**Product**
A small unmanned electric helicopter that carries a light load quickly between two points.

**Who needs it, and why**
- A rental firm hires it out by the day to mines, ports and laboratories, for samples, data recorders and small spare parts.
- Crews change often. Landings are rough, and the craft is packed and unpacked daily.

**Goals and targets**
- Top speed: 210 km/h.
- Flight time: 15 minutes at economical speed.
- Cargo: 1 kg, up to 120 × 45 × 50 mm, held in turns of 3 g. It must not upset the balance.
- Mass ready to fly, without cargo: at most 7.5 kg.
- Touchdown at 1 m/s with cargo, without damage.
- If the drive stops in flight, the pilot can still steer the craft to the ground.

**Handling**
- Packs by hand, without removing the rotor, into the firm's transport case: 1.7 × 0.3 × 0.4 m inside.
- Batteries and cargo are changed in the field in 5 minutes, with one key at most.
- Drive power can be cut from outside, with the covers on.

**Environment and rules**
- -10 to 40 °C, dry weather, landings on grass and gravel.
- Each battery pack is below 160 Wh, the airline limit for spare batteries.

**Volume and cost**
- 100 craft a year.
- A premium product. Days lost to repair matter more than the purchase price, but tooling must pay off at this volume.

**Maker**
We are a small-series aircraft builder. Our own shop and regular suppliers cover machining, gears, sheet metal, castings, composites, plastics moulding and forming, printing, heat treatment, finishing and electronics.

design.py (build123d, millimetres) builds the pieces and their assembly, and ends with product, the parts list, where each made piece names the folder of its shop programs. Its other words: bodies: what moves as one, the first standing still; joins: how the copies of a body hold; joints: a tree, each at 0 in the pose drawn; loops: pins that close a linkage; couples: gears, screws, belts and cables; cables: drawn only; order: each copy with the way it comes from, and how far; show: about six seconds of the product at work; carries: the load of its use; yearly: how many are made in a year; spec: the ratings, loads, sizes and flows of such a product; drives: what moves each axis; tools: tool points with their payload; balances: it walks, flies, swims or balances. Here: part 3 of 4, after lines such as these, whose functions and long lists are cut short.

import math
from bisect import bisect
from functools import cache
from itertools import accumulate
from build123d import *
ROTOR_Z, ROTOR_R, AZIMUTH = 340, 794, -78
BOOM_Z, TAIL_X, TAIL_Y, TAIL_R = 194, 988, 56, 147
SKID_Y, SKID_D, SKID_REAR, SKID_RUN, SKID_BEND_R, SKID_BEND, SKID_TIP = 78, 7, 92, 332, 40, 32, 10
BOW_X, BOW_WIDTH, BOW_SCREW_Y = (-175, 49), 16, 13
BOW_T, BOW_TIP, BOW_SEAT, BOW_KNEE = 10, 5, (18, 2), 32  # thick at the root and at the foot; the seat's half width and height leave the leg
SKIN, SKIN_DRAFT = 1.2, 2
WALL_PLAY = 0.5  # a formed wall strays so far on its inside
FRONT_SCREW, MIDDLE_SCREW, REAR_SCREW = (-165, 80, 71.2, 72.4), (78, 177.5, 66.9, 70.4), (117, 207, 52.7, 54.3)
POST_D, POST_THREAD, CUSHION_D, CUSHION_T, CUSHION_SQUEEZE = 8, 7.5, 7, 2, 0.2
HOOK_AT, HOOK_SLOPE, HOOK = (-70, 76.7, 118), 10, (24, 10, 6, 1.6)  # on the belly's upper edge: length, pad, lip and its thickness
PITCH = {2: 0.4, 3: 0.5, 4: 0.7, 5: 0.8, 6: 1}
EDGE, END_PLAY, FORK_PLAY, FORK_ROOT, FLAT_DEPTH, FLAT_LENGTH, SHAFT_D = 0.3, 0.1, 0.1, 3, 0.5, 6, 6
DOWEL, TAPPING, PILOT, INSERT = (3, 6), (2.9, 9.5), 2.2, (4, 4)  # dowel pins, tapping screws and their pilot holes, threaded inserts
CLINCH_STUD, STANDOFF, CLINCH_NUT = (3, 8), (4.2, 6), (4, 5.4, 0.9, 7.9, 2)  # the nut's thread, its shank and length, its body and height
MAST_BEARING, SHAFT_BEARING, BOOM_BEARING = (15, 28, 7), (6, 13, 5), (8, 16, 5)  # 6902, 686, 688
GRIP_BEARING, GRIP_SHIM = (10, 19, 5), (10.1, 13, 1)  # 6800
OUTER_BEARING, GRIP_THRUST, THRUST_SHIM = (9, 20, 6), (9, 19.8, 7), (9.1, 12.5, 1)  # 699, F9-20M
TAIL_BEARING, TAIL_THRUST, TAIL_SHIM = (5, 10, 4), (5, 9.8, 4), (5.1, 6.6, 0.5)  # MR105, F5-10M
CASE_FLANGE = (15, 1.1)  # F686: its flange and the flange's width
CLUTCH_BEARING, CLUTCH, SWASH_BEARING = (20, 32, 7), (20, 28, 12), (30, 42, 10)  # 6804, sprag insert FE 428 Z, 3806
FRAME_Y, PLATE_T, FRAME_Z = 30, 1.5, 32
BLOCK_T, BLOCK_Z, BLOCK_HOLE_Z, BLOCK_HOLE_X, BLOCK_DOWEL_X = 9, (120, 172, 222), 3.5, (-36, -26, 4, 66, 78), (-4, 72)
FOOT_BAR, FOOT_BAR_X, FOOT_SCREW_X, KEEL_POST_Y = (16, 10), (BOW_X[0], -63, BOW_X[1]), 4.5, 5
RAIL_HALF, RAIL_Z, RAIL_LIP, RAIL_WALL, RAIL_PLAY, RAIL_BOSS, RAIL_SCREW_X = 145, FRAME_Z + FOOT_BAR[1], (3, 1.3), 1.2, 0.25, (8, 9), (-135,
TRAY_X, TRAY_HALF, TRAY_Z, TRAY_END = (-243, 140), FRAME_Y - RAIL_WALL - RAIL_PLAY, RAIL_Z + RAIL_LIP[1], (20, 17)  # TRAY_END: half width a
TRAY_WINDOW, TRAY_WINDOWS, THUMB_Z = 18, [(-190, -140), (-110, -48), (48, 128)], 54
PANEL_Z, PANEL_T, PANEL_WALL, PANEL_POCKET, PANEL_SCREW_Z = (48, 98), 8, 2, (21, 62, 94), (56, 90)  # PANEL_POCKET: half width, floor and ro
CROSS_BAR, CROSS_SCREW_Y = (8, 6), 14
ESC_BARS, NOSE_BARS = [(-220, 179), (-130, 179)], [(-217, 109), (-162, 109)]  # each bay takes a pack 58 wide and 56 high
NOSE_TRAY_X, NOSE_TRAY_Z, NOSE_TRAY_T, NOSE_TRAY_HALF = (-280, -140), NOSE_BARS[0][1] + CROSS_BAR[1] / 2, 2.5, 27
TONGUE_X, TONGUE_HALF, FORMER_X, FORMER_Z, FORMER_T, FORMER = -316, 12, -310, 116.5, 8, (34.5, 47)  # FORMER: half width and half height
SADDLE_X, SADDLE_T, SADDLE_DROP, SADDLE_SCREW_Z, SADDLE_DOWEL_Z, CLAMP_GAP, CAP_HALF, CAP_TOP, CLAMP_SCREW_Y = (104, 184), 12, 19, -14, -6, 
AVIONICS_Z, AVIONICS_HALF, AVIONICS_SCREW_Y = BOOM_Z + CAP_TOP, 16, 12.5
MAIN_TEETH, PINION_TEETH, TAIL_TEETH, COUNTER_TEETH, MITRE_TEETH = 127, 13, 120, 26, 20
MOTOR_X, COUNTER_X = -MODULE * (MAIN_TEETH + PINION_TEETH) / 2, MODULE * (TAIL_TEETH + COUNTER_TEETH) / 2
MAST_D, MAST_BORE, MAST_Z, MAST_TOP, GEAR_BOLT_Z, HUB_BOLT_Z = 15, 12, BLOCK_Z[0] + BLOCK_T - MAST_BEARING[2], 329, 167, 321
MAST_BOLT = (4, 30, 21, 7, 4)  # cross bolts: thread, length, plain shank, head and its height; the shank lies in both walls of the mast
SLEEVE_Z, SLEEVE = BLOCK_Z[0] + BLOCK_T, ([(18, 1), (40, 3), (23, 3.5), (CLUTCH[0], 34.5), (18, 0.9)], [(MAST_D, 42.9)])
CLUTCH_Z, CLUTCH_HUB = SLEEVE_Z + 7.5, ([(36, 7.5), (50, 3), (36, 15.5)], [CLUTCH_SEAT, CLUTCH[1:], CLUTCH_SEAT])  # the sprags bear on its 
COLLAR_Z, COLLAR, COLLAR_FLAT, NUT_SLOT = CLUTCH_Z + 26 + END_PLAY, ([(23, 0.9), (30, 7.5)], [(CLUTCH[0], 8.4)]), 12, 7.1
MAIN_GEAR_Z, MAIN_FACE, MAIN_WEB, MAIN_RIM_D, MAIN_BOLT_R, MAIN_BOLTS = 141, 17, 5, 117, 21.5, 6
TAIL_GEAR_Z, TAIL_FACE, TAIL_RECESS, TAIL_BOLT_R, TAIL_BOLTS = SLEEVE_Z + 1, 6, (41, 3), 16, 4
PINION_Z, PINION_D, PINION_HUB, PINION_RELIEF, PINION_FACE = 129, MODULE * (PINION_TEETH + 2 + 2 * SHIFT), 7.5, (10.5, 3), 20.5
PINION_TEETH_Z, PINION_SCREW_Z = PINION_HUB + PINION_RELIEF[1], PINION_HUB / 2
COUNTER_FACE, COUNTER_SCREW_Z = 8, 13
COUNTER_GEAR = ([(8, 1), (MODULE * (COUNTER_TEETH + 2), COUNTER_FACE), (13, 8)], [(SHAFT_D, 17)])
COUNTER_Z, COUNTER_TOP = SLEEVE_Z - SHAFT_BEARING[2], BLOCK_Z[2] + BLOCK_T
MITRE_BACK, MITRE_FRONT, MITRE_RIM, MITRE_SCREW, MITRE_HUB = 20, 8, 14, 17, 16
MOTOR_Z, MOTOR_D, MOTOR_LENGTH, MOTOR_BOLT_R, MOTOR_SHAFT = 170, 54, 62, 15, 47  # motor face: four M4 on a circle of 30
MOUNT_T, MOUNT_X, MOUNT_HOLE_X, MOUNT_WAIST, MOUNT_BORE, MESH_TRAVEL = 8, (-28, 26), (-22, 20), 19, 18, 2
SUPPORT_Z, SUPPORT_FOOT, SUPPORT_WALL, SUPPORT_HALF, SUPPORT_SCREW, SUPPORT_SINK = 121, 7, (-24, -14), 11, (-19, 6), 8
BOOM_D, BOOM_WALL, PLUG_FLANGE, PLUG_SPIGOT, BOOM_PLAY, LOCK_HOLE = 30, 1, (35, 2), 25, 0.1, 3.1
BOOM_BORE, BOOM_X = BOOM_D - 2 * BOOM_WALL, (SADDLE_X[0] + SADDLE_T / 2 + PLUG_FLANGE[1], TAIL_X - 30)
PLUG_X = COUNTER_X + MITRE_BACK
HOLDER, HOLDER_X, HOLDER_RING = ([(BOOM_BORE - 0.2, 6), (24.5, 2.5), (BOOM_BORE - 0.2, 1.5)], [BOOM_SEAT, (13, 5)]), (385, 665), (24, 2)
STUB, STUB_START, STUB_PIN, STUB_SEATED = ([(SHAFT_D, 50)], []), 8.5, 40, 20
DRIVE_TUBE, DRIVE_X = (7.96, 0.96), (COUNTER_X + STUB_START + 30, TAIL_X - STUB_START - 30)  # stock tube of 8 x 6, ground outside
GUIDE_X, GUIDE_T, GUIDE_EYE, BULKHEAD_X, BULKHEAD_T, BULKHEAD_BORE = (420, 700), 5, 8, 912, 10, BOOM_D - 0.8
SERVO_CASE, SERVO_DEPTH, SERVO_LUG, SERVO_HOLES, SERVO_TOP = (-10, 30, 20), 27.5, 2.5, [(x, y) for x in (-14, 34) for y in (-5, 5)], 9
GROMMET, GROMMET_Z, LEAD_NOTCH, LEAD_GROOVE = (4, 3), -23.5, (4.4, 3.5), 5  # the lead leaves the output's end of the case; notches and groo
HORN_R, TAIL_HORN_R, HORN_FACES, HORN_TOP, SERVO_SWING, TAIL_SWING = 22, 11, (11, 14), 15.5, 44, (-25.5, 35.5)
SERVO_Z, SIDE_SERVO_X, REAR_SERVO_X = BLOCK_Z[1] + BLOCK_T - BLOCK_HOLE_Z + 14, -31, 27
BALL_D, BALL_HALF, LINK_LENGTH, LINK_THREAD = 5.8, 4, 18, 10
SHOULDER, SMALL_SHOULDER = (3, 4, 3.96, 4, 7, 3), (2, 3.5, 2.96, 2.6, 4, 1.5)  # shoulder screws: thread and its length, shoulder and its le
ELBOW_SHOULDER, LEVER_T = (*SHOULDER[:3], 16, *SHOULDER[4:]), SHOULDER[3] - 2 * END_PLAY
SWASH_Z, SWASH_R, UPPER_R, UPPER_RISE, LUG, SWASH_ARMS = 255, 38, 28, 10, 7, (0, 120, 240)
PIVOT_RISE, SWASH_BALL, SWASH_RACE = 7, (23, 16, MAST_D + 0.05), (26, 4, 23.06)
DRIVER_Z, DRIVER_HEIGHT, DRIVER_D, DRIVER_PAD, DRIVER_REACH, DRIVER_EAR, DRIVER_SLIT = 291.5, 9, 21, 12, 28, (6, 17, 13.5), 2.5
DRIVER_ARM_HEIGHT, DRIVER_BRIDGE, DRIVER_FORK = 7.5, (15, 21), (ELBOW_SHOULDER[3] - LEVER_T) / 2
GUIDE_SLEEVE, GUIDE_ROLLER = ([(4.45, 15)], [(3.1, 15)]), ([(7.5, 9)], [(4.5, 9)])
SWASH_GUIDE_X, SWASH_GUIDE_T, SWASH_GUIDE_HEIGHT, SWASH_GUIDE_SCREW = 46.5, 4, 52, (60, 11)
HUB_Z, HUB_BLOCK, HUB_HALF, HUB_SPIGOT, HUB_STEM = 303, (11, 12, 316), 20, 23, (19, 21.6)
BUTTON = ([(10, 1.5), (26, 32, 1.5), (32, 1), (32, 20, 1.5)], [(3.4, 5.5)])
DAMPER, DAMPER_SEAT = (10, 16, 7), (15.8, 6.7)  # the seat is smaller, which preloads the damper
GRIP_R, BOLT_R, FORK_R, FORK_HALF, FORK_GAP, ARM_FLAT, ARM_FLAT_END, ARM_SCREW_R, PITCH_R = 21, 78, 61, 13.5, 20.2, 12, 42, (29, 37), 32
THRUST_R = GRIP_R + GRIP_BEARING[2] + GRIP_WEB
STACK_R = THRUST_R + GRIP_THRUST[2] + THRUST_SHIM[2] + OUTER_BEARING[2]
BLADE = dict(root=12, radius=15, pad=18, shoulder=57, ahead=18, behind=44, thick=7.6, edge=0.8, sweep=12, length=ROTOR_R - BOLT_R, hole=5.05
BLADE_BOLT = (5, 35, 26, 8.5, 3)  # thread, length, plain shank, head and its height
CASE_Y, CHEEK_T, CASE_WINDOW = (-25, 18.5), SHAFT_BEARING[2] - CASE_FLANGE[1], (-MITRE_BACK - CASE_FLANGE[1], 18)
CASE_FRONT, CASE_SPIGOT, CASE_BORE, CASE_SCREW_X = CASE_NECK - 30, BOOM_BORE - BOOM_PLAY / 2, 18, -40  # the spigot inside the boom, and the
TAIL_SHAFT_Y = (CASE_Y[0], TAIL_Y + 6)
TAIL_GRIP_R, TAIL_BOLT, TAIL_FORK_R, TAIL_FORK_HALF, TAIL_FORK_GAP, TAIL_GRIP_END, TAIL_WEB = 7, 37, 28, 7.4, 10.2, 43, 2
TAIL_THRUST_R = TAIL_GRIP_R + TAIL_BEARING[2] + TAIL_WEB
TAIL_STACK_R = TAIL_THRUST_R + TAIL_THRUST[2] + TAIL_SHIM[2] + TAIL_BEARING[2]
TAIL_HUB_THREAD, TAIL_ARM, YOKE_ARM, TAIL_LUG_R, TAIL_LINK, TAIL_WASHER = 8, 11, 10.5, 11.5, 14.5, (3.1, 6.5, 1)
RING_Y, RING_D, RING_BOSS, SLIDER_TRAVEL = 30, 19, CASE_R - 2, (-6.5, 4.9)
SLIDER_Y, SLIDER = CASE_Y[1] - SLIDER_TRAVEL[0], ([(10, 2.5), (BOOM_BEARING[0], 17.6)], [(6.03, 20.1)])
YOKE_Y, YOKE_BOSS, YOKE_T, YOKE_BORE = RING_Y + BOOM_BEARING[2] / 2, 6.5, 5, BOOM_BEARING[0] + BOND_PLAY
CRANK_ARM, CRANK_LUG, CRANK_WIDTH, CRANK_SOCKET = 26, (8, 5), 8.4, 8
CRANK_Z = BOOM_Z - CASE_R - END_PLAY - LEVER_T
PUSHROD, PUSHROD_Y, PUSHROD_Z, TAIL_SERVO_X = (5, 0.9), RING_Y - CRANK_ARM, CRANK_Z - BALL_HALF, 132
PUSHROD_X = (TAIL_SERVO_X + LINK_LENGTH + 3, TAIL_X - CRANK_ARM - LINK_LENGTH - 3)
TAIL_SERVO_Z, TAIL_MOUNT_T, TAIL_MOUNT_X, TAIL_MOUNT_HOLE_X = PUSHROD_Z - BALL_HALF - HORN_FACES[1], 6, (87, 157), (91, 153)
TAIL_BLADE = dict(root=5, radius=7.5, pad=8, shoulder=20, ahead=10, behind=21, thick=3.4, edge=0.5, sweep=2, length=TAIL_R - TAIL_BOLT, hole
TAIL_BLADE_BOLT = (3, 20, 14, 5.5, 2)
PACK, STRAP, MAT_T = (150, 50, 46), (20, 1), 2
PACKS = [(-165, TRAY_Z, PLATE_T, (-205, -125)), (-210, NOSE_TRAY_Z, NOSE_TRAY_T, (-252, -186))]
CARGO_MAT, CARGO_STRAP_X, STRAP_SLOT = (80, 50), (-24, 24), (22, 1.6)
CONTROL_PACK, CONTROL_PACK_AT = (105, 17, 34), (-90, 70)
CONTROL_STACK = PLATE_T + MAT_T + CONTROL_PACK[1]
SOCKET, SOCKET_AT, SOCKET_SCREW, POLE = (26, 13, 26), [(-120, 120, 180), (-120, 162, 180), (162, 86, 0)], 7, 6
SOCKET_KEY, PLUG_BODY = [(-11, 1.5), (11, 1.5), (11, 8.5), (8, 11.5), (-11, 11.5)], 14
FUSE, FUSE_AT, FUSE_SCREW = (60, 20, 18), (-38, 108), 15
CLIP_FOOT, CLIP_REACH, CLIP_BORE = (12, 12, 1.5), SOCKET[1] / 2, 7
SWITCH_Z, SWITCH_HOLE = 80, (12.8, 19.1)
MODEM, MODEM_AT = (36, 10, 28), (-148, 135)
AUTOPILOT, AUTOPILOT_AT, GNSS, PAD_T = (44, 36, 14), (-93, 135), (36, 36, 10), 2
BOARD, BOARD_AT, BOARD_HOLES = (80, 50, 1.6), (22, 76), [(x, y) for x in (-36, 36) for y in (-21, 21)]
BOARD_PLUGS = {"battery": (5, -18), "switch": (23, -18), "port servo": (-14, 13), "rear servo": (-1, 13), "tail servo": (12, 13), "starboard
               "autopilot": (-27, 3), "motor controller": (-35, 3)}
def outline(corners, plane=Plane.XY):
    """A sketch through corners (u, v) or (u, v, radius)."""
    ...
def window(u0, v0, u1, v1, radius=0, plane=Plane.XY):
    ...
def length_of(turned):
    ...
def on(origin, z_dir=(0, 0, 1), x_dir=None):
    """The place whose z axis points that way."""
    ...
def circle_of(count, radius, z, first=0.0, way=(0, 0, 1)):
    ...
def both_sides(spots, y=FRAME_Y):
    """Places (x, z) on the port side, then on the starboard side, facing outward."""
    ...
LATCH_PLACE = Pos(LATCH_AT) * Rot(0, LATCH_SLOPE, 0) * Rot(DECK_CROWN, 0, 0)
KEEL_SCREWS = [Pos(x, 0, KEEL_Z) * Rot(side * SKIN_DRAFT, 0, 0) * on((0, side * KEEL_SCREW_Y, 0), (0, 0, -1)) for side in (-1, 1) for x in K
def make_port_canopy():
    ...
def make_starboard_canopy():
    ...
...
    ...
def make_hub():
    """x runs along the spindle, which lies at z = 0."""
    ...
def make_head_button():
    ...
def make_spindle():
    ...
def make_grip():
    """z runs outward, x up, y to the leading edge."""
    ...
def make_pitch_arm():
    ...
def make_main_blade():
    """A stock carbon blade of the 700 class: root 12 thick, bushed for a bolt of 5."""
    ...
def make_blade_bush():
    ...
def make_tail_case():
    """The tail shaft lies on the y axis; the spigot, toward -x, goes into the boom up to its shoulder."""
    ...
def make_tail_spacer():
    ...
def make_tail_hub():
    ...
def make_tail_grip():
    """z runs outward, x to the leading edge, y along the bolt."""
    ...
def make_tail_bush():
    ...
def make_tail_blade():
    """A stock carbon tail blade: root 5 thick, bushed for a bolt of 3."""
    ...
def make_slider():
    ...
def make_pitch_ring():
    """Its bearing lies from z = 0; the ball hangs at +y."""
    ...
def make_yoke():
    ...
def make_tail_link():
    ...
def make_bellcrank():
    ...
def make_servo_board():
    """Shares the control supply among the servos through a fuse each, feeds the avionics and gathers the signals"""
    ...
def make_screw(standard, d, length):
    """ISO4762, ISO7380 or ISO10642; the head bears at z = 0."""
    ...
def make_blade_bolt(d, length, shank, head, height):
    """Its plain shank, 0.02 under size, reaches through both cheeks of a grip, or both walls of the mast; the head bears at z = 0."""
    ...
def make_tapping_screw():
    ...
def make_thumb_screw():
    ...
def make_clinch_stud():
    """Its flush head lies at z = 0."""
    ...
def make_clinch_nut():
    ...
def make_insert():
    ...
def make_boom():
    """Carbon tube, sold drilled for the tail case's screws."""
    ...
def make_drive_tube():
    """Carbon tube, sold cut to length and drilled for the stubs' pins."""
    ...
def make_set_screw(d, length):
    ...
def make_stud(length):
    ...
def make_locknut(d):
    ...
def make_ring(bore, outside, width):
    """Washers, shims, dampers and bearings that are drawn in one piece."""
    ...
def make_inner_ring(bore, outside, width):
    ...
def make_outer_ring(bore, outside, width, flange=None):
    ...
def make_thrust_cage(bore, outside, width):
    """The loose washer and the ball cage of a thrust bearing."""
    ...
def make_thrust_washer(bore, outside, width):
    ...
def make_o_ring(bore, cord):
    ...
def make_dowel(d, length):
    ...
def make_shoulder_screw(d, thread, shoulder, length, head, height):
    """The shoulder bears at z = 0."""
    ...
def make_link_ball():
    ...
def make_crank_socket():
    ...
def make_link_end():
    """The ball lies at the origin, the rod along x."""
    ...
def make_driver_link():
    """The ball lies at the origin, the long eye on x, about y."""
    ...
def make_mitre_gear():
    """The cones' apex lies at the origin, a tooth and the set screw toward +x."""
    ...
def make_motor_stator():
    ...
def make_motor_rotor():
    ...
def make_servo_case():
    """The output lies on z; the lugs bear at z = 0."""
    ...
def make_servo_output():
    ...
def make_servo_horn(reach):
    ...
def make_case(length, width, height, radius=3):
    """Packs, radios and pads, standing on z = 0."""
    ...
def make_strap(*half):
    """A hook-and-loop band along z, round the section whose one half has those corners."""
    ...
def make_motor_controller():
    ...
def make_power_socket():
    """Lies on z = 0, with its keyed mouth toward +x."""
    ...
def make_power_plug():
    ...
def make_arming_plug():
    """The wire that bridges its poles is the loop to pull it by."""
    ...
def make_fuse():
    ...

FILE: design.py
def make_cable_clip():
    """The cable runs along x."""
    with BuildPart() as piece:
        add(make_case(*CLIP_FOOT, 2))
        with BuildSketch(Plane.YZ):
            add(window(-2, 1, 2, CLIP_REACH))
            with Locations((0, CLIP_REACH)):
                Circle(CLIP_BORE / 2 + 1.2)
                Circle(CLIP_BORE / 2, mode=Mode.SUBTRACT)
        extrude(amount=2.5, both=True)
    return piece.part


def make_switch():
    with BuildPart() as piece:
        extrude(window(-9.5, -6.35, 9.5, 6.35, 1.1, Plane.XY.offset(-11)), 11)
        extrude(window(-10.5, -7.5, 10.5, 7.5), 2)
        extrude(outline([(-8.3, 2), (8.3, 2), (8.3, 5), (0, 3), (-8.3, 3)], Plane.XZ), 5, both=True)
        with BuildSketch(Plane.XY.offset(-11)):
            with GridLocations(7, 0, 2, 1):
                Rectangle(0.8, 4.8)
        extrude(amount=-6)
    return piece.part


def make_modem():
    length, height, width = MODEM
    with BuildPart() as piece:
        extrude(window(-length / 2, -width / 2, length / 2, width / 2, 2), height)
        with Locations(on((0, width / 2, height / 2), (0, 1, 0))):
            Cylinder(3, 36, align=(Align.CENTER, Align.CENTER, Align.MIN))
    return piece.part


# ---- Where the pieces lie
def along_boom(x, z=BOOM_Z):
    """z aft, x to starboard, y up."""
    return on((x, 0, z), (1, 0, 0), (0, 1, 0))


def on_plate(x, z, side, turn=0):
    """On the outer face of a side plate, with x aft before the turn."""
    return on((x, side * PLATE_Y, z), (0, side, 0), (1, 0, 0)) * Rot(0, 0, turn)


def point(place, x=0, y=0, z=0):
    return (place * Pos(x, y, z)).position


def way(place, x=0, y=0, z=0):
    return point(place, x, y, z) - place.position


def link_end(ball, toward):
    """A link's end on that ball, its rod pointing at the other ball."""
    rod, axis = (toward.position - ball.position).normalized(), way(ball, z=1)
    return on(ball.position, axis - rod * axis.dot(rod), rod)


def link_rod(a, b, length):
    rod = (b.position - a.position).normalized()
    return on((a.position + b.position) / 2 + rod * length / 2, rod)


PLATE_Y, SIDES, FLIP = FRAME_Y + PLATE_T, (-1, 1), Rot(180, 0, 0)
MAST_TURN, BOOM_LINE = Rot(0, 0, AZIMUTH), Pos(TAIL_X, 0, BOOM_Z)
MAST_SEATS = [Pos(0, 0, z) for z in (MAST_Z, BLOCK_Z[1], COUNTER_TOP - MAST_BEARING[2])]
COUNTER_SEATS = [Pos(COUNTER_X, 0, z) for z in (COUNTER_Z, BLOCK_Z[1], COUNTER_TOP - SHAFT_BEARING[2])]
COUNTER, MOTOR = on((COUNTER_X, 0, 0), (0, 0, 1), (0, 1, 0)), Pos(MOTOR_X, 0, MOTOR_Z)
PINION_SEAT = Pos(MOTOR_X, 0, SUPPORT_Z + SUPPORT_FOOT - SHAFT_BEARING[2])
DRIVE_TURN = Rot(0, 0, 90 + 180 / MITRE_TEETH)
DRIVE_ENDS = [along_boom(COUNTER_X) * DRIVE_TURN, along_boom(TAIL_X) * DRIVE_TURN * FLIP]
MITRES = [COUNTER * Pos(0, 0, BOOM_Z), *DRIVE_ENDS, BOOM_LINE * on((0, 0, 0), (0, -1, 0), (1, 0, 0))]
TAIL_AXLE = BOOM_LINE * on((0, 0, 0), (0, 1, 0), (1, 0, 0))
CASE_SEATS = [along_boom(TAIL_X - MITRE_BACK - SHAFT_BEARING[2]), TAIL_AXLE * Pos(0, 0, CASE_Y[0]), TAIL_AXLE * Pos(0, 0, CASE_Y[1]) * FLIP]
SET_SCREW = on((SHAFT_D / 2 - FLAT_DEPTH, 0, 0), (1, 0, 0))
# Servos: port, starboard, rear, tail
SERVOS = [*(on((SIDE_SERVO_X, side * PLATE_Y, SERVO_Z), (0, side, 0), (0, 0, 1)) for side in SIDES),
          on((REAR_SERVO_X, -BALL_HALF - HORN_FACES[1], SERVO_Z), (0, 1, 0), (0, 0, 1)), on((TAIL_SERVO_X, PUSHROD_Y - TAIL_HORN_R, TAIL_SERVO_Z), (0, 0, 1), (-1, 0, 0))]
HORNS = [servo * Rot(0, 0, turn) for servo, turn in zip(SERVOS, (-90, 90, 90, -90))]
HORN_BALLS = [*(horn * Pos(HORN_R, 0, HORN_FACES[0] - BALL_HALF) * FLIP for horn in HORNS[:2]),
              *(horn * Pos(reach, 0, HORN_FACES[1] + BALL_HALF) for horn, reach in zip(HORNS[2:], (HORN_R, TAIL_HORN_R)))]
SWASH, SWASH_TURNED, SWASH_PIVOT = Pos(0, 0, SWASH_Z), Pos(0, 0, SWASH_Z) * MAST_TURN, Pos(0, 0, SWASH_Z + PIVOT_RISE) * MAST_TURN
SWASH_BALLS = [SWASH * Rot(0, 0, turn) * on((SWASH_R, 0, 0), (1, 0, 0)) for turn in SWASH_ARMS[::-1]]
DRIVER = MAST_TURN * Pos(0, 0, DRIVER_Z)
DRIVER_BALL = SWASH_TURNED * on((DRIVER_REACH, 0, UPPER_RISE), (1, 0, 0), (0, 0, 1))
DRIVER_PIVOTS, DRIVER_ELBOW = [DRIVER * place for place in both_sides([(0, 0)], DRIVER_PAD)], DRIVER * on((DRIVER_REACH, -DRIVER_FORK, 0), (0, 1, 0))
HEAD = MAST_TURN * Pos(0, 0, ROTOR_Z)
BLADES = [HEAD * Rot(0, 0, turn) * FLIP for turn in (0, 180)]  # x outward, y to the leading edge
SPANS = [place * on((0, 0, 0), (1, 0, 0), (0, 0, -1)) for place in BLADES]  # z outward, x up
RING_BALLS = [place * on((0, UPPER_R, ROTOR_Z - SWASH_Z - UPPER_RISE), (0, 1, 0)) for place in BLADES]
ARM_BALLS = [place * on((0, PITCH_R, 0), (0, 1, 0)) for place in BLADES]
TAIL_SPANS = [Pos(TAIL_X, TAIL_Y, BOOM_Z) * Rot(0, turn, 0) for turn in (0, 180)]
CRANK = Pos(TAIL_X - CRANK_ARM, RING_Y, CRANK_Z)
CRANK_BALL, RING_BALL = CRANK * Pos(0, -CRANK_ARM, -BALL_HALF) * FLIP, Pos(TAIL_X, RING_Y, BOOM_Z - RING_BOSS - BALL_HALF) * FLIP
YOKE_PINS = [place * Pos(YOKE_ARM, -TAIL_LINK, TAIL_LUG_R) for place in TAIL_SPANS]
GRIP_PINS = [place * Pos(TAIL_ARM, 0, TAIL_LUG_R) for place in TAIL_SPANS]
# Ball links: three from the servos, two to the grips, and the tail's pushrod
LINKS = [*zip(HORN_BALLS, SWASH_BALLS), *zip(RING_BALLS, ARM_BALLS), (HORN_BALLS[3], CRANK_BALL)]
SERVO_ROD, PITCH_ROD, PUSHROD_STUD = 42, 54, 25  # each end has 7 of its 10 of thread in use; the rest sets the link, and the nylon locks it
SHELL_SCREWS = [(x, z, inner, outer, side) for x, z, inner, outer in (FRONT_SCREW, MIDDLE_SCREW, REAR_SCREW) for side in SIDES]
SOCKETS = [on_plate(x, z, 1, turn) for x, z, turn in SOCKET_AT]
ESC_X, ESC_Z, GNSS_X = (ESC_BARS[0][0] + ESC_BARS[1][0]) / 2, ESC_BARS[0][1] + CROSS_BAR[1] / 2, sum(SADDLE_X) / 2
ROLLER_X, BOARD_RISE, PANEL_X = SWASH_GUIDE_X + SWASH_GUIDE_T / 2, STANDOFF[1] - PLATE_T, TRAY_X[1] + PANEL_T
LATCH_SEAT, SKIN_OUT = LATCH_PLACE * Pos(0, 0, -SKIN - 0.1), Pos(0, 0, SKIN + WALL_PLAY)
HOOKS = [on((HOOK_AT[0], side * HOOK_AT[1], HOOK_AT[2]), (0, -side, 0), Vector(side, 0, 0).rotate(Axis.Y, -HOOK_SLOPE)) for side in SIDES]
# The loom's runs along the side plates, and its clips: x, z, side, turn
LOOM_Y, LEAD_Z, LEAD_X, FEED_X, SIGNAL_X, SIGNAL_Z = PLATE_Y + CLIP_REACH, 167, 77, -80, -122, 114
CLIPS = [*(clip for side in SIDES for clip in ((50, LEAD_Z, side, 0), (LEAD_X, 145, side, 90))),
         (58, SOCKET_AT[2][1] + POLE, 1, 0), *((x, SOCKET_AT[2][1] - POLE, 1, 0) for x in (-14, 136)), (FEED_X, 150, 1, 90),
         (SIGNAL_X, 160, -1, 90), *((x, SIGNAL_Z, -1, 0) for x in (-14, 105)), (GNSS_X, 202, -1, 90)]

if __name__ == "__main__":
    plate, block, foot_bar, cross_bar, saddle, cap = make_side_plate(), make_bearing_block(), make_foot_bar(), make_cross_bar(), make_boom_saddle(), make_boom_cap()

    skid, bow, front_post, middle_post, rear_post = make_skid(), make_bow(), make_front_post(), make_middle_post(), make_rear_post()
    grip, pitch_arm, main_blade, blade_bush, tail_bush = make_grip(), make_pitch_arm(), make_main_blade(), make_blade_bush(), make_tail_bush()
    rail, race, hook, tapping, insert = make_tray_rail(), make_swash_race(), make_canopy_hook(), make_tapping_screw(), make_insert()
    tail_grip, tail_blade, tail_link, stub, holder, rod_guide = make_tail_grip(), make_tail_blade(), make_tail_link(), make_drive_stub(), make_bearing_holder(), make_rod_guide()
    mitre, servo_case, servo_output, horn, ball, end = make_mitre_gear(), make_servo_case(), make_servo_output(), make_servo_horn(HORN_R), make_link_ball(), make_link_end()
    cushion, socket, plug, pack = make_ring(3, CUSHION_D, CUSHION_T), make_power_socket(), make_power_plug(), make_case(*PACK, 4)
    grip_seats, outer_seats = ([span * Pos(0, 0, r) for span in SPANS] for r in (GRIP_R, STACK_R - OUTER_BEARING[2]))
    tail_seats = [span * Pos(0, 0, r) for span in TAIL_SPANS for r in (TAIL_GRIP_R, TAIL_STACK_R - TAIL_BEARING[2])]
    shaft_seats = [*COUNTER_SEATS, PINION_SEAT, along_boom(PLUG_X)]
    boom_seats = [*(along_boom(x) for x in HOLDER_X), TAIL_AXLE * Pos(0, 0, RING_Y - BOOM_BEARING[2] / 2)]
    assembly = Compound(children=[
        *[Plane.XZ.offset(y).location * plate for y in (FRAME_Y, -PLATE_Y)],  # Side plate
        *[place * block for place in (Pos(0, 0, BLOCK_Z[0]), Pos(0, 0, BLOCK_Z[1] + BLOCK_T) * FLIP, Pos(0, 0, BLOCK_Z[2]))],  # Bearing block
        *[place * make_screw(4762, 3, 8) for place in both_sides(BLOCK_SPOTS, PLATE_Y)],  # Block screw
        *[place * FLIP * make_dowel(*DOWEL) for place in both_sides(DOWEL_SPOTS, PLATE_Y)],  # Frame dowel
        *[Pos(x, 0, FRAME_Z) * foot_bar for x in FOOT_BAR_X],  # Foot bar
        *[Pos(x, 0, z) * cross_bar for x, z in ESC_BARS + NOSE_BARS],  # Cross bar
        *[along_boom(x) * saddle for x in SADDLE_X],  # Boom saddle
        Pos(0, 0, TAIL_SERVO_Z - TAIL_MOUNT_T) * make_tail_servo_mount(),  # Tail servo mount-1
        *[place * make_screw(4762, 3, 8) for place in both_sides(BAR_SPOTS, PLATE_Y)],  # Frame screw
        Pos(0, 0, TRAY_Z) * make_battery_tray(),  # Battery tray-1
        on((TRAY_X[1] - PLATE_T, 0, THUMB_Z), (-1, 0, 0)) * make_clinch_nut(),  # Tray nut-1
        on((PANEL_X, 0, THUMB_Z), (1, 0, 0)) * make_thumb_screw(),  # Thumb screw-1
        *[Pos(FOOT_BAR_X[1], 0, RAIL_Z) * Rot(0, 0, turn) * rail for turn in (180, 0)],  # Tray rail
        *[place * tapping for place in both_sides(RAIL_SPOTS, PLATE_Y)],  # Rail screw
        Pos(TRAY_X[1], 0, 0) * make_rear_panel(),  # Rear panel-1
        *[place * tapping for place in both_sides(PANEL_SPOTS, PLATE_Y)],  # Panel screw
        Pos(0, 0, NOSE_TRAY_Z) * make_nose_tray(),  # Nose tray-1
        *[Pos(x, side * CROSS_SCREW_Y, NOSE_TRAY_Z + NOSE_TRAY_T) * make_screw(10642, 3, 8) for x, _ in NOSE_BARS for side in SIDES],  # Nose tray screw
        *[Pos(SKID_REAR, side * SKID_Y, SKID_D / 2) * skid for side in SIDES],  # Skid
        *[along_boom(x, 0) * bow for x in BOW_X],  # Bow
        *[Pos(x, side * BOW_SCREW_Y, FRAME_Z - BOW_SEAT[1] - BOW_T) * FLIP * make_screw(7380, 4, 20) for x in BOW_X for side in SIDES],  # Bow screw

        MAST_TURN * Pos(0, 0, MAST_Z) * make_mast(),  # Mast-1
        *[seat * make_inner_ring(*MAST_BEARING) for seat in MAST_SEATS],  # Mast bearing inner
        *[seat * make_outer_ring(*MAST_BEARING) for seat in MAST_SEATS],  # Mast bearing outer
        MAST_TURN * Pos(0, 0, SLEEVE_Z) * make_clutch_sleeve(),  # Clutch sleeve-1
        MAST_TURN * Pos(0, 0, TAIL_GEAR_Z) * make_tail_wheel(),  # Tail wheel-1
        *[MAST_TURN * place * make_screw(10642, 3, 6) for place in circle_of(TAIL_BOLTS, TAIL_BOLT_R, TAIL_GEAR_Z + TAIL_FACE)],  # Tail wheel screw
        Pos(0, 0, CLUTCH_Z) * make_clutch_hub(),  # Clutch hub-1
        Pos(0, 0, CLUTCH_Z + CLUTCH_BEARING[2]) * make_ring(*CLUTCH),  # Clutch-1
        *[Pos(0, 0, CLUTCH_Z + z) * make_ring(*CLUTCH_BEARING) for z in (0, CLUTCH_BEARING[2] + CLUTCH[2])],  # Clutch bearing
        Pos(0, 0, MAIN_GEAR_Z) * make_main_gear(),  # Main gear-1
        *[place * make_screw(4762, 3, 8) for place in circle_of(MAIN_BOLTS, MAIN_BOLT_R, MAIN_GEAR_Z + (MAIN_FACE + MAIN_WEB) / 2)],  # Main gear screw
        MAST_TURN * Pos(0, 0, COLLAR_Z) * make_mast_collar(),  # Mast collar-1
        MAST_TURN * on((COLLAR_FLAT, 0, GEAR_BOLT_Z), (1, 0, 0)) * make_blade_bolt(*MAST_BOLT),  # Gear bolt-1
        *[MAST_TURN * on((-x, 0, z), (-1, 0, 0), corner) * make_locknut(4) for x, z, corner in ((COLLAR_FLAT, GEAR_BOLT_Z, (0, 0, 1)), (HUB_BLOCK[0], HUB_BOLT_Z, (0, 1, 0)))],  # Mast nut

        MOTOR * make_motor_stator(),  # Motor stator-1
        MOTOR * make_motor_rotor(),  # Motor rotor-1
        Pos(MOTOR_X, 0, PINION_Z) * make_pinion(),  # Pinion-1
        Pos(MOTOR_X, 0, PINION_Z + PINION_SCREW_Z) * SET_SCREW * Pos(0, 0, 5) * make_set_screw(4, 5),  # Pinion screw-1
        MOTOR * Pos(0, 0, -MOUNT_T) * make_motor_mount(),  # Motor mount-1
        *[MOTOR * place * make_screw(10642, 4, 14) for place in circle_of(4, MOTOR_BOLT_R, -MOUNT_T, 45, (0, 0, -1))],  # Motor screw
        Pos(MOTOR_X, 0, SUPPORT_Z) * make_pinion_support(),  # Pinion support-1
        *[Pos(MOTOR_X + SUPPORT_SCREW[0], side * SUPPORT_SCREW[1], SUPPORT_Z + SUPPORT_SINK) * FLIP * make_screw(4762, 3, 40) for side in SIDES],  # Support screw
        *[place * make_ring(3.2, 7, 0.5) for place in both_sides(MOUNT_SPOTS, PLATE_Y)],  # Mount washer
        *[place * make_screw(4762, 3, 10) for place in both_sides(MOUNT_SPOTS, PLATE_Y + 0.5)],  # Mount screw

        COUNTER * Pos(0, 0, COUNTER_Z) * make_countershaft(),  # Countershaft-1
        COUNTER * Pos(0, 0, SLEEVE_Z) * make_counter_gear(),  # Counter gear-1
        COUNTER * Pos(0, 0, SLEEVE_Z + length_of(COUNTER_GEAR)) * make_counter_spacer(),  # Counter spacer-1
        *[seat * make_inner_ring(*SHAFT_BEARING) for seat in shaft_seats],  # Shaft bearing inner
        *[seat * make_outer_ring(*SHAFT_BEARING) for seat in shaft_seats],  # Shaft bearing outer
        *[place * mitre for place in MITRES[::2]],  # Mitre driver
        *[place * mitre for place in MITRES[1::2]],  # Mitre gear
        MITRES[0] * Pos(0, 0, MITRE_BACK) * make_mitre_spacer(),  # Mitre spacer-1
        *[place * SET_SCREW * Pos(0, 0, 4) * make_set_screw(3, 4) for place in (*(m * Pos(0, 0, MITRE_SCREW) for m in MITRES), COUNTER * Pos(0, 0, SLEEVE_Z + COUNTER_SCREW_Z))],  # Gear set screw
        along_boom(BOOM_X[0]) * make_boom(),  # Boom-1
        along_boom(PLUG_X) * make_boom_plug(),  # Boom plug-1
        along_boom(DRIVE_X[0]) * DRIVE_TURN * make_drive_tube(),  # Drive tube-1
        *[place * Pos(0, 0, STUB_START) * stub for place in DRIVE_ENDS],  # Drive stub
        *[place * on((-4, 0, STUB_START + STUB_PIN), (1, 0, 0)) * make_dowel(2, 8) for place in DRIVE_ENDS],  # Drive pin
        *[along_boom(x) * holder for x in HOLDER_X],  # Bearing holder
        *[along_boom(x + HOLDER[0][0][1] + HOLDER[0][1][1] / 2) * make_o_ring(*HOLDER_RING) for x in HOLDER_X],  # Holder ring
        *[seat * make_inner_ring(*BOOM_BEARING) for seat in boom_seats],  # Tube bearing inner
        *[seat * make_outer_ring(*BOOM_BEARING) for seat in boom_seats],  # Tube bearing outer
        *[along_boom(x) * rod_guide for x in GUIDE_X],  # Rod guide
        *[along_boom(x) * cap for x in SADDLE_X],  # Boom cap
        Pos(0, 0, AVIONICS_Z) * make_avionics_tray(),  # Avionics tray-1
        *[Pos(x, side * CLAMP_SCREW_Y, AVIONICS_Z) * make_screw(4762, 3, 25) for x in SADDLE_X for side in SIDES],  # Clamp screw
        *[Pos(x, side * AVIONICS_SCREW_Y, AVIONICS_Z + PLATE_T) * make_screw(7380, 3, 6) for x in SADDLE_X for side in SIDES],  # Avionics screw
        Pos(SADDLE_X[0], 0, AVIONICS_Z + PLATE_T) * make_screw(4762, 3, 10),  # Boom lock screw-1

        *[place * servo_case for place in SERVOS[:3]],  # Servo case
        *[place * servo_output for place in HORNS[:3]],  # Servo output
        SERVOS[3] * servo_case,  # Tail servo case-1
        HORNS[3] * servo_output,  # Tail servo output-1
        *[place * Pos(x, y, SERVO_LUG) * make_screw(4762, 3, 12) for place in SERVOS[:2] for x, y in SERVO_HOLES],  # Side servo screw
        *[place * make_screw(4762, 3, 8) for place in (*(SERVOS[2] * Pos(x, y) * FLIP for x, y in SERVO_HOLES), *(SERVOS[3] * Pos(x, y, SERVO_LUG) for x, y in SERVO_HOLES))],  # Servo screw
        *[place * horn for place in HORNS[:3]],  # Servo horn
        HORNS[3] * make_servo_horn(TAIL_HORN_R),  # Tail servo horn-1
        *[place * Pos(0, 0, HORN_TOP) * make_screw(7380, 3, 6) for place in HORNS],  # Horn screw
        *[place * ball for link in LINKS for place in link],  # Link ball
        *[link_end(*pair) * end for link in LINKS for pair in (link, link[::-1])],  # Link end
        *[link_rod(*link, SERVO_ROD) * make_stud(SERVO_ROD) for link in LINKS[:3]],  # Servo rod
        *[link_rod(*link, PITCH_ROD) * make_stud(PITCH_ROD) for link in LINKS[3:5]],  # Pitch rod
        *[place * Pos(0, 0, BALL_HALF) * make_screw(7380, 3, 12) for place in (*HORN_BALLS, CRANK_BALL, RING_BALL)],  # Horn ball screw
        *[place * Pos(0, 0, BALL_HALF) * make_screw(7380, 3, 14) for place in (*SWASH_BALLS[:2], *RING_BALLS, DRIVER_BALL, *ARM_BALLS)],  # Head ball screw

        SWASH_PIVOT * make_swash_ball(),  # Swash ball-1
        *[place * race for place in (SWASH_PIVOT, SWASH_PIVOT * FLIP)],  # Swash race
        SWASH_TURNED * make_upper_ring(),  # Upper ring-1
        SWASH * Pos(0, 0, -SWASH_BEARING[2] / 2) * make_inner_ring(*SWASH_BEARING),  # Swash bearing inner-1
        SWASH * Pos(0, 0, -SWASH_BEARING[2] / 2) * make_outer_ring(*SWASH_BEARING),  # Swash bearing outer-1
        SWASH * make_lower_ring(),  # Lower ring-1
        SWASH_BALLS[2] * Pos(0, 0, BALL_HALF) * make_guide_sleeve(),  # Guide sleeve-1
        SWASH_BALLS[2] * Pos(0, 0, BALL_HALF + length_of(GUIDE_SLEEVE)) * make_screw(4762, 3, 30),  # Guide pin-1
        along_boom(ROLLER_X - length_of(GUIDE_ROLLER) / 2, SWASH_Z) * make_guide_roller(),  # Guide roller-1
        Pos(SWASH_GUIDE_X, 0, COUNTER_TOP) * make_swash_guide(),  # Swash guide-1
        *[Pos(SWASH_GUIDE_SCREW[0], side * SWASH_GUIDE_SCREW[1], COUNTER_TOP + 4) * make_screw(4762, 3, 10) for side in SIDES],  # Guide screw
        DRIVER * make_driver_collar(),  # Driver collar-1
        DRIVER * on((-DRIVER_EAR[2], DRIVER_EAR[0], 0), (0, 1, 0)) * make_screw(4762, 3, 12),  # Pinch screw-1
        DRIVER * make_driver_arm(),  # Driver arm-1
        DRIVER_ELBOW * make_shoulder_screw(*ELBOW_SHOULDER),  # Elbow screw-1
        DRIVER_BALL * make_driver_link(),  # Driver link-1
        DRIVER_BALL * ball,  # Driver ball-1
        *[place * make_shoulder_screw(*SHOULDER) for place in (*DRIVER_PIVOTS, CRANK * Pos(0, 0, LEVER_T + END_PLAY) * FLIP)],  # Pivot screw

        HEAD * make_hub(),  # Hub-1
        MAST_TURN * on((HUB_BLOCK[0], 0, HUB_BOLT_Z), (1, 0, 0)) * make_blade_bolt(*MAST_BOLT),  # Hub bolt-1
        HEAD * Pos(0, 0, HUB_BLOCK[1]) * make_head_button(),  # Head button-1
        HEAD * Pos(0, 0, HUB_BLOCK[1] + length_of(BUTTON)) * make_screw(10642, 3, 10),  # Button screw-1
        SPANS[0] * Pos(0, 0, -STACK_R) * make_spindle(),  # Spindle-1
        *[span * Pos(0, 0, HUB_HALF - DAMPER[2]) * make_ring(*DAMPER) for span in SPANS],  # Damper
        *[span * Pos(0, 0, HUB_HALF) * make_ring(*GRIP_SHIM) for span in SPANS],  # Grip shim
        *[span * Pos(0, 0, THRUST_R + GRIP_THRUST[2]) * make_ring(*THRUST_SHIM) for span in SPANS],  # Thrust shim
        *[span * Pos(0, 0, GRIP_R) * grip for span in SPANS],  # Grip
        *[seat * make_inner_ring(*GRIP_BEARING) for seat in grip_seats],  # Grip bearing inner
        *[seat * make_outer_ring(*GRIP_BEARING) for seat in grip_seats],  # Grip bearing outer
        *[seat * make_inner_ring(*OUTER_BEARING) for seat in outer_seats],  # End bearing inner
        *[seat * make_outer_ring(*OUTER_BEARING) for seat in outer_seats],  # End bearing outer
        *[span * Pos(0, 0, THRUST_R) * make_thrust_cage(*GRIP_THRUST) for span in SPANS],  # Grip thrust cage
        *[span * Pos(0, 0, THRUST_R + GRIP_THRUST[2] - 1.5) * make_thrust_washer(*GRIP_THRUST) for span in SPANS],  # Grip thrust washer
        *[span * Pos(0, 0, STACK_R) * make_ring(6.4, 12, 1.6) for span in SPANS],  # Spindle washer
        *[span * Pos(0, 0, STACK_R + 1.6) * make_screw(4762, 6, 16) for span in SPANS],  # Spindle screw
        *[place * pitch_arm for place in BLADES],  # Pitch arm
        *[place * on((r, ARM_FLAT + 4, 0), (0, 1, 0)) * make_screw(4762, 3, 10) for place in BLADES for r in ARM_SCREW_R],  # Arm screw
        *[place * Pos(BOLT_R, 0) * main_blade for place in BLADES],  # Main blade
        *[place * on((BOLT_R, 0, side * (BLADE["root"] + FORK_PLAY) / 2), (0, 0, side)) * blade_bush for place in BLADES for side in SIDES],  # Blade bush
        *[place * Pos(BOLT_R, 0, -FORK_HALF) * FLIP * make_blade_bolt(*BLADE_BOLT) for place in BLADES],  # Blade bolt
        *[place * Pos(BOLT_R, 0, FORK_HALF) * make_locknut(5) for place in BLADES],  # Blade nut

        BOOM_LINE * make_tail_case(),  # Tail case-1
        *[BOOM_LINE * place * make_screw(7380, 3, 6) for place in both_sides([(CASE_SCREW_X, 0)], BOOM_D / 2)],  # Case screw
        *[seat * make_inner_ring(*SHAFT_BEARING) for seat in CASE_SEATS],  # Case bearing inner
        *[seat * make_outer_ring(*SHAFT_BEARING, CASE_FLANGE) for seat in CASE_SEATS],  # Case bearing outer
        TAIL_AXLE * Pos(0, 0, TAIL_SHAFT_Y[0]) * make_tail_shaft(),  # Tail shaft-1
        TAIL_AXLE * Pos(0, 0, -MITRE_FRONT) * make_tail_spacer(),  # Tail spacer-1
        TAIL_SPANS[0] * Pos(0, 0, -TAIL_STACK_R) * make_tail_hub(),  # Tail hub-1
        TAIL_SPANS[0] * SET_SCREW * Pos(0, 0, 4) * make_set_screw(3, 4),  # Tail hub screw-1
        *[span * Pos(0, 0, TAIL_GRIP_R) * tail_grip for span in TAIL_SPANS],  # Tail grip
        *[seat * make_inner_ring(*TAIL_BEARING) for seat in tail_seats],  # Tail bearing inner
        *[seat * make_outer_ring(*TAIL_BEARING) for seat in tail_seats],  # Tail bearing outer
        *[span * Pos(0, 0, TAIL_THRUST_R) * make_thrust_cage(*TAIL_THRUST) for span in TAIL_SPANS],  # Tail thrust cage
        *[span * Pos(0, 0, TAIL_THRUST_R + TAIL_THRUST[2] - 1.5) * make_thrust_washer(*TAIL_THRUST) for span in TAIL_SPANS],  # Tail thrust washer
        *[span * Pos(0, 0, TAIL_THRUST_R + TAIL_THRUST[2]) * make_ring(*TAIL_SHIM) for span in TAIL_SPANS],  # Tail shim
        *[span * Pos(0, 0, TAIL_STACK_R) * make_ring(*TAIL_WASHER) for span in TAIL_SPANS],  # Tail grip washer
        *[span * Pos(0, 0, TAIL_STACK_R + TAIL_WASHER[2]) * make_screw(7380, 3, 8) for span in TAIL_SPANS],  # Tail grip screw
        *[span * on((0, 0, TAIL_BOLT), (0, 1, 0), (0, 0, 1)) * tail_blade for span in TAIL_SPANS],  # Tail blade
        *[span * on((0, side * (TAIL_BLADE["root"] + FORK_PLAY) / 2, TAIL_BOLT), (0, side, 0)) * tail_bush for span in TAIL_SPANS for side in SIDES],  # Tail bush
        *[span * on((0, -TAIL_FORK_HALF, TAIL_BOLT), (0, -1, 0)) * make_blade_bolt(*TAIL_BLADE_BOLT) for span in TAIL_SPANS],  # Tail blade bolt
        *[span * on((0, TAIL_FORK_HALF, TAIL_BOLT), (0, 1, 0)) * make_locknut(3) for span in TAIL_SPANS],  # Tail blade nut
        TAIL_AXLE * Pos(0, 0, SLIDER_Y) * make_slider(),  # Slider-1
        boom_seats[2] * make_pitch_ring(),  # Pitch ring-1
        RING_BALL * ball,  # Pitch ring ball-1
        TAIL_AXLE * Pos(0, 0, YOKE_Y) * make_yoke(),  # Yoke-1
        *[on(point(a, z=END_PLAY), way(a, z=1), b.position - a.position) * tail_link for a, b in zip(YOKE_PINS, GRIP_PINS)],  # Tail link
        *[place * make_shoulder_screw(*SMALL_SHOULDER) for place in YOKE_PINS + GRIP_PINS],  # Tail link screw
        CRANK * make_bellcrank(),  # Bellcrank-1
        RING_BALL * make_crank_socket(),  # Crank socket-1
        on((PUSHROD_X[0], PUSHROD_Y, PUSHROD_Z), (1, 0, 0)) * make_pushrod(),  # Pushrod-1
        *[on((x + side * LINK_THREAD, PUSHROD_Y, PUSHROD_Z), (side, 0, 0)) * make_stud(PUSHROD_STUD) for x, side in zip(PUSHROD_X, SIDES)],  # Pushrod stud

        *[Pos(x, 0, z + thick) * make_case(*PACK[:2], MAT_T, 4) for x, z, thick, _ in PACKS],  # Pack mat
        *[Pos(x, 0, z + thick + MAT_T) * pack for x, z, thick, _ in PACKS],  # Flight pack
        *[along_boom(x, TRAY_Z) * make_strap((PACK[1] / 2, 0), (PACK[1] / 2, PLATE_T + MAT_T + PACK[2])) for x in PACKS[0][3]],  # Pack strap
        *[along_boom(x, NOSE_TRAY_Z) * make_strap((NOSE_TRAY_HALF, 0), (NOSE_TRAY_HALF, NOSE_TRAY_T), (PACK[1] / 2, NOSE_TRAY_T + MAT_T + PACK[2])) for x in PACKS[1][3]],  # Nose strap
        Pos(0, 0, TRAY_Z + PLATE_T) * make_case(*CARGO_MAT, MAT_T, 4),  # Cargo mat-1
        *[along_boom(x, TRAY_Z) * make_strap((CARGO_MAT[1] / 2, 0), (CARGO_MAT[1] / 2, PLATE_T + MAT_T)) for x in CARGO_STRAP_X],  # Cargo strap
        on_plate(*CONTROL_PACK_AT, -1) * make_case(CONTROL_PACK[0], CONTROL_PACK[2], MAT_T),  # Control mat-1
        on_plate(*CONTROL_PACK_AT, -1) * Pos(0, 0, MAT_T) * make_case(CONTROL_PACK[0], CONTROL_PACK[2], CONTROL_PACK[1]),  # Control pack-1
        along_boom(*CONTROL_PACK_AT) * Pos(-FRAME_Y - CONTROL_STACK / 2, 0) * make_strap(*((CONTROL_STACK / 2, way * CONTROL_PACK[2] / 2) for way in (-1, 1))),  # Control strap-1
        Pos(ESC_X, 0, ESC_Z) * make_motor_controller(),  # Motor controller-1

        *[Pos(x, side * CROSS_SCREW_Y, ESC_Z + 3) * make_screw(4762, 3, 8) for x, _ in ESC_BARS for side in SIDES],  # Controller screw
        *[place * socket for place in SOCKETS],  # Power socket
        *[place * plug for place in SOCKETS[:2]],  # Power plug
        SOCKETS[2] * make_arming_plug(),  # Arming plug-1
        on_plate(*FUSE_AT, 1) * make_fuse(),  # Flight fuse-1
        *[on((x, FRAME_Y, z), (0, -1, 0)) * make_screw(7380, 3, 8) for x, z in SOCKET_SPOTS + FUSE_SPOTS],  # Socket screw
        *[on_plate(*clip) * make_cable_clip() for clip in CLIPS],  # Cable clip
        on((PANEL_X, 0, SWITCH_Z), (1, 0, 0), (0, 0, 1)) * make_switch(),  # Control switch-1
        on_plate(*BOARD_AT, -1) * Pos(0, 0, BOARD_RISE) * make_servo_board(),  # Servo board-1
        *[on_plate(x, z, -1) * Pos(0, 0, -PLATE_T) * make_ring(3, *STANDOFF) for x, z in BOARD_SPOTS],  # Board standoff
        *[on_plate(x, z, -1) * Pos(0, 0, BOARD_RISE + BOARD[2]) * make_screw(7380, 3, 6) for x, z in BOARD_SPOTS],  # Board screw
        *[place * make_case(32, 26, PAD_T) for place in (on_plate(*AUTOPILOT_AT, -1), Pos(GNSS_X, 0, AVIONICS_Z + PLATE_T), on_plate(*MODEM_AT, -1))],  # Damping pad
        on_plate(*AUTOPILOT_AT, -1) * Pos(0, 0, PAD_T) * make_case(*AUTOPILOT),  # Autopilot-1
        Pos(GNSS_X, 0, AVIONICS_Z + PLATE_T + PAD_T) * make_case(*GNSS, 8),  # Satellite receiver-1
        on_plate(*MODEM_AT, -1) * Pos(0, 0, PAD_T) * make_modem(),  # Radio modem-1

        *[on_plate(*FRONT_SCREW[:2], side) * front_post for side in SIDES],  # Front post
        *[on_plate(*MIDDLE_SCREW[:2], side) * middle_post for side in SIDES],  # Middle post
        *[on_plate(*REAR_SCREW[:2], side) * rear_post for side in SIDES],  # Rear post
        *[place * make_clinch_stud() for place in both_sides(POST_SPOTS)],  # Clinch stud
        *[on_plate(*MIDDLE_SCREW[:2], side) * Pos(0, 0, 6.5) * make_stud(16) for side in SIDES],  # Post stud
        *[on_plate(x, z, side) * Pos(0, 0, length_of(post_steps((x, z, inner)))) * cushion for x, z, inner, outer, side in SHELL_SCREWS],  # Inner cushion
        *[on((x, side * (outer - CUSHION_SQUEEZE), z), (0, side, 0)) * cushion for x, z, inner, outer, side in SHELL_SCREWS[:2] + SHELL_SCREWS[4:]],  # Dark cushion
        *[on((x, side * (outer - CUSHION_SQUEEZE), z), (0, side, 0)) * cushion for x, z, inner, outer, side in SHELL_SCREWS[2:4]],  # Pale cushion
        *[on((x, side * (outer - CUSHION_SQUEEZE + CUSHION_T), z), (0, side, 0)) * make_screw(7380, 3, 10) for x, z, inner, outer, side in SHELL_SCREWS[:2] + SHELL_SCREWS[4:]],  # Shell screw
        *[on((x, side * (outer - CUSHION_SQUEEZE + CUSHION_T), z), (0, side, 0)) * make_screw(7380, 3, 12) for x, z, inner, outer, side in SHELL_SCREWS[2:4]],  # Canopy screw
        Location() * make_port_canopy(),  # Port canopy-1
        Location() * make_starboard_canopy(),  # Starboard canopy-1
        Location() * make_port_belly(),  # Port belly-1
        Location() * make_starboard_belly(),  # Starboard belly-1
        Location() * make_port_fairing(),  # Port fairing-1
        Location() * make_starboard_fairing(),  # Starboard fairing-1
        Location() * make_canopy_tape(),  # Canopy tape-1
        Location() * make_crown_tape(),  # Crown tape-1
        Location() * make_keel_tape(),  # Keel tape-1
        *[place * hook for place in HOOKS],  # Canopy hook
        LATCH_SEAT * make_canopy_latch(),  # Canopy latch-1
        LATCH_PLACE * make_screw(7380, 3, 6),  # Latch screw-1
        Location() * make_keel(),  # Keel-1
        *[Pos(FOOT_BAR_X[1], side * KEEL_POST_Y, FRAME_Z - 5) * FLIP * make_screw(4762, 3, 12) for side in SIDES],  # Keel post screw
        *[place * insert for place in (*KEEL_SCREWS, LATCH_SEAT)],  # Insert
        *[place * SKIN_OUT * make_screw(7380, 3, 6) for place in KEEL_SCREWS],  # Keel screw
        along_boom(BULKHEAD_X) * make_bulkhead(),  # Bulkhead-1
        along_boom(FORMER_X, FORMER_Z) * make_nose_former(),  # Nose former-1
    ])


# ---- The product
def n(piece, *numbers):
    """The names of those copies."""
    return [f"{piece}-{k}" for k in numbers or (1,)]


def run(piece, first, last):
    return n(piece, *range(first, last + 1))


def made(folder, material, finish, **more):
    return {"folder": folder, "material": material, "finish": finish, **more}


def bought(name, finish, grams=None, *threads, material=None):
    return {"bought": name, "finish": finish, **({"grams": grams} if grams else {}), **({"threads": list(threads)} if threads else {}), **({"material": material} if material else {})}


def thread(d, start, end, male=False):
    return {"male": male, "d": d, "pitch": PITCH[d], "from": list(start), "to": list(end)}


def put(copies, direction=None, travel=20):
    return {"put": copies, **({"from": list(direction), "travel": travel} if direction is not None else {})}


def group(name, *steps):
    return {"group": name, "steps": list(steps)}


def bearing(name, k):
    return n(name + " inner", k) + n(name + " outer", k)


def servo(k):
    return n("Servo case", k) + n("Servo output", k) if k < 4 else n("Tail servo case") + n("Tail servo output")


def hinge(name, parent, child, at, axis, swing=None, **more):
    return {"name": name, "type": "hinge", "on": parent, "moves": child, "at": list(at), "axis": list(axis), **({"range": list(swing)} if swing else {}), **more}


def swivel(name, parent, child, ball, turn):
    return {"name": name, "type": "ball", "on": parent, "moves": child, "at": list(ball.position), "axis": list(way(ball, z=1)), "range": {"tilt": [-24, 24], "lean": [-24, 24], "turn": [-turn, turn]}}


def ball_loop(a, b, ball):
    return {"between": [a, b], "type": "ball", "at": list(ball.position), "axis": list(way(ball, z=1))}


def link_steps(k, rod):
    """Screws both ends, with their balls, onto the rod of link k."""
    a, b = LINKS[k]
    line = (b.position - a.position).normalized()
    return [put([rod]), put(n("Link end", 2 * k + 1) + n("Link ball", 2 * k + 1), -line, 12), put(n("Link end", 2 * k + 2) + n("Link ball", 2 * k + 2), line, 12)]


def cable(d, colour, *corners):
    """A cable on the frame that runs straight between the corners, and rounds each with a radius of three diameters."""
    spots = [Vector(corner) for corner in corners]
    ways = [(b - a).normalized() for a, b in zip(spots, spots[1:])]
    stations = [(spots[0], ways[0])]
    for spot, before, after in zip(spots[1:], ways, ways[1:]):
        reach = 3 * d * max(math.tan(math.radians(before.get_angle(after)) / 2), 0.5)
        stations += [(spot - before * reach, before), (spot + after * reach, after)]
    stations.append((spots[-1], ways[-1]))
    stations = [s for k, s in enumerate(stations) if k == 0 or (s[0] - stations[k - 1][0]).length > 0.2]
    return {"d": d, "finish": colour + " rubber", "through": [["frame", list(at), list(heading)] for at, heading in stations]}


def from_board(plug, y, x=0, z=0):
    """The first two corners of a cable that leaves that plug of the servo board and turns at y."""
    x, z = BOARD_AT[0] + BOARD_PLUGS[plug][0] + x, BOARD_AT[1] + BOARD_PLUGS[plug][1] + z
    return (x, -PLATE_Y - BOARD_RISE - BOARD[2], z), (x, y, z)


def pole(k, side, reach=0, plug=False):
    """The upper (1) or lower (-1) pole behind power socket k or its plug, or a point in line with it."""
    x, z, turn = SOCKET_AT[k - 1]
    return x + (1 if plug == (turn == 0) else -1) * (SOCKET[0] / 2 + PLUG_BODY * plug + reach), PLATE_Y + SOCKET[1] / 2, z + POLE * side


def to_board(plug, y, x=0):
    """The last corners of a cable that comes down to that plug of the servo board."""
    end, turn = from_board(plug, y, x)
    return (turn[0], y, turn[2] + 21), turn, end


def servo_lead(k):
    """Where the lead leaves servo k."""
    return point(SERVOS[k], SERVO_CASE[0] - GROMMET[1], 0, GROMMET_Z)


UP, DOWN, AFT, FORE, PORT, STARBOARD = (0, 0, 1), (0, 0, -1), (1, 0, 0), (-1, 0, 0), (0, -1, 0), (0, 1, 0)
OUT = (PORT, STARBOARD)
AL, AL7, CASE_STEEL, STEEL, STAINLESS, BRASS, ACETAL = "aluminium 6061-T6", "aluminium 7075-T6", "case-hardening steel 16MnCr5", "alloy steel 42CrMo4", "stainless steel 303", "brass C360", "acetal (POM)"
GREY, BLACK, BLACK_STEEL, BLACK_PLASTIC = "#c3c2ca paint", "#1c1c1f anodised", "blackened steel", "black plastic"
FOLD = 98
SERVO_NAMES = ("port", "starboard", "rear", "tail")
BLOCK_SCREWS, FRAME_SCREWS = len(BLOCK_SPOTS), len(BAR_SPOTS)
BALL_LINK, MOTOR_NAME = "ball link M3 with 5.8 ball", "brushless outrunner motor 4530, 495 rpm/V, 44.4 V, 160 A peak"
SERVO, TAIL_SERVO = (f"standard digital servo 7.4 V, metal gears, {torque} N m stall, {seconds} s for 60 degrees" for torque, seconds in ((2, 0.1), (1.2, 0.05)))

PIECES = {
    "Port canopy": made("port_canopy", "ABS", GREY, flexible=True), "Starboard canopy": made("starboard_canopy", "ABS", GREY, flexible=True),  # their tails are sprung 25 a side to pass mast and links
    "Port belly": made("port_belly", "ABS", GREY), "Starboard belly": made("starboard_belly", "ABS", GREY),
    "Port fairing": made("port_fairing", "ABS", GREY), "Starboard fairing": made("starboard_fairing", "ABS", GREY),
    "Bulkhead": made("bulkhead", "foam", "dark grey plastic"), "Nose former": made("nose_former", "foam", "dark grey plastic"),
    "Front post": made("front_post", AL, "aluminium"), "Middle post": made("middle_post", AL, "aluminium"), "Rear post": made("rear_post", AL, "aluminium"),
    "Skid": made("skid", AL, "#c4c4c9 paint"), "Bow": made("bow", "PA6", "#c4c4c9 plastic"),
    "Keel": made("keel", "PA12", "light grey plastic"), "Canopy hook": made("canopy_hook", "PA12", BLACK_PLASTIC), "Canopy latch": made("canopy_latch", "PA12", BLACK_PLASTIC),
    "Side plate": made("side_plate", AL, BLACK), "Battery tray": made("battery_tray", "aluminium 5052-H32", "aluminium"), "Nose tray": made("nose_tray", AL, "aluminium"),
    "Tray rail": made("tray_rail", "PA12", BLACK_PLASTIC), "Rear panel": made("rear_panel", "PA12", BLACK_PLASTIC),
    "Avionics tray": made("avionics_tray", AL, "aluminium"), "Guide roller": made("guide_roller", ACETAL, "white plastic"),
    "Bearing block": made("bearing_block", AL, BLACK), "Foot bar": made("foot_bar", AL, BLACK), "Cross bar": made("cross_bar", AL, BLACK),
    "Boom saddle": made("boom_saddle", AL, BLACK), "Boom cap": made("boom_cap", AL, BLACK), "Tail servo mount": made("tail_servo_mount", AL, BLACK),
    "Motor mount": made("motor_mount", AL, BLACK), "Pinion support": made("pinion_support", AL, BLACK),
    "Mast": made("mast", STEEL, "steel"), "Clutch sleeve": made("clutch_sleeve", CASE_STEEL, "steel"), "Clutch hub": made("clutch_hub", CASE_STEEL, "steel"),
    "Mast collar": made("mast_collar", AL7, BLACK), "Main gear": made("main_gear", ACETAL, "white plastic"), "Tail wheel": made("tail_wheel", ACETAL, "white plastic"),
    "Pinion": made("pinion", CASE_STEEL, BLACK_STEEL), "Counter gear": made("counter_gear", AL7, BLACK),
    "Countershaft": made("countershaft", "hardened shaft steel", "steel"), "Counter spacer": made("counter_spacer", AL, "aluminium"),
    "Mitre spacer": made("mitre_spacer", AL, "aluminium"), "Boom plug": made("boom_plug", AL, "aluminium"),
    "Drive stub": made("drive_stub", "hardened shaft steel", "steel"), "Bearing holder": made("bearing_holder", AL, "aluminium"),
    "Rod guide": made("rod_guide", "PA12", BLACK_PLASTIC), "Pushrod": made("pushrod", AL, BLACK),
    "Lower ring": made("lower_ring", AL7, BLACK), "Upper ring": made("upper_ring", AL7, BLACK), "Guide sleeve": made("guide_sleeve", BRASS, "brass"),
    "Swash ball": made("swash_ball", "phosphor bronze", "bronze"), "Swash race": made("swash_race", STAINLESS, "stainless steel"),
    "Swash guide": made("swash_guide", "PA12", BLACK_PLASTIC), "Driver collar": made("driver_collar", AL7, BLACK), "Driver arm": made("driver_arm", AL7, BLACK),
    "Hub": made("hub", AL7, BLACK), "Head button": made("head_button", AL, BLACK), "Spindle": made("spindle", STEEL, "steel"), "Grip": made("grip", AL7, BLACK),
    "Pitch arm": made("pitch_arm", AL7, BLACK), "Blade bush": made("blade_bush", STAINLESS, "stainless steel"), "Tail bush": made("tail_bush", AL7, BLACK),
    "Tail case": made("tail_case", AL, BLACK), "Tail shaft": made("tail_shaft", "hardened shaft steel", "steel"), "Tail spacer": made("tail_spacer", AL, "aluminium"),
    "Tail hub": made("tail_hub", STEEL, BLACK_STEEL), "Tail grip": made("tail_grip", AL7, BLACK),
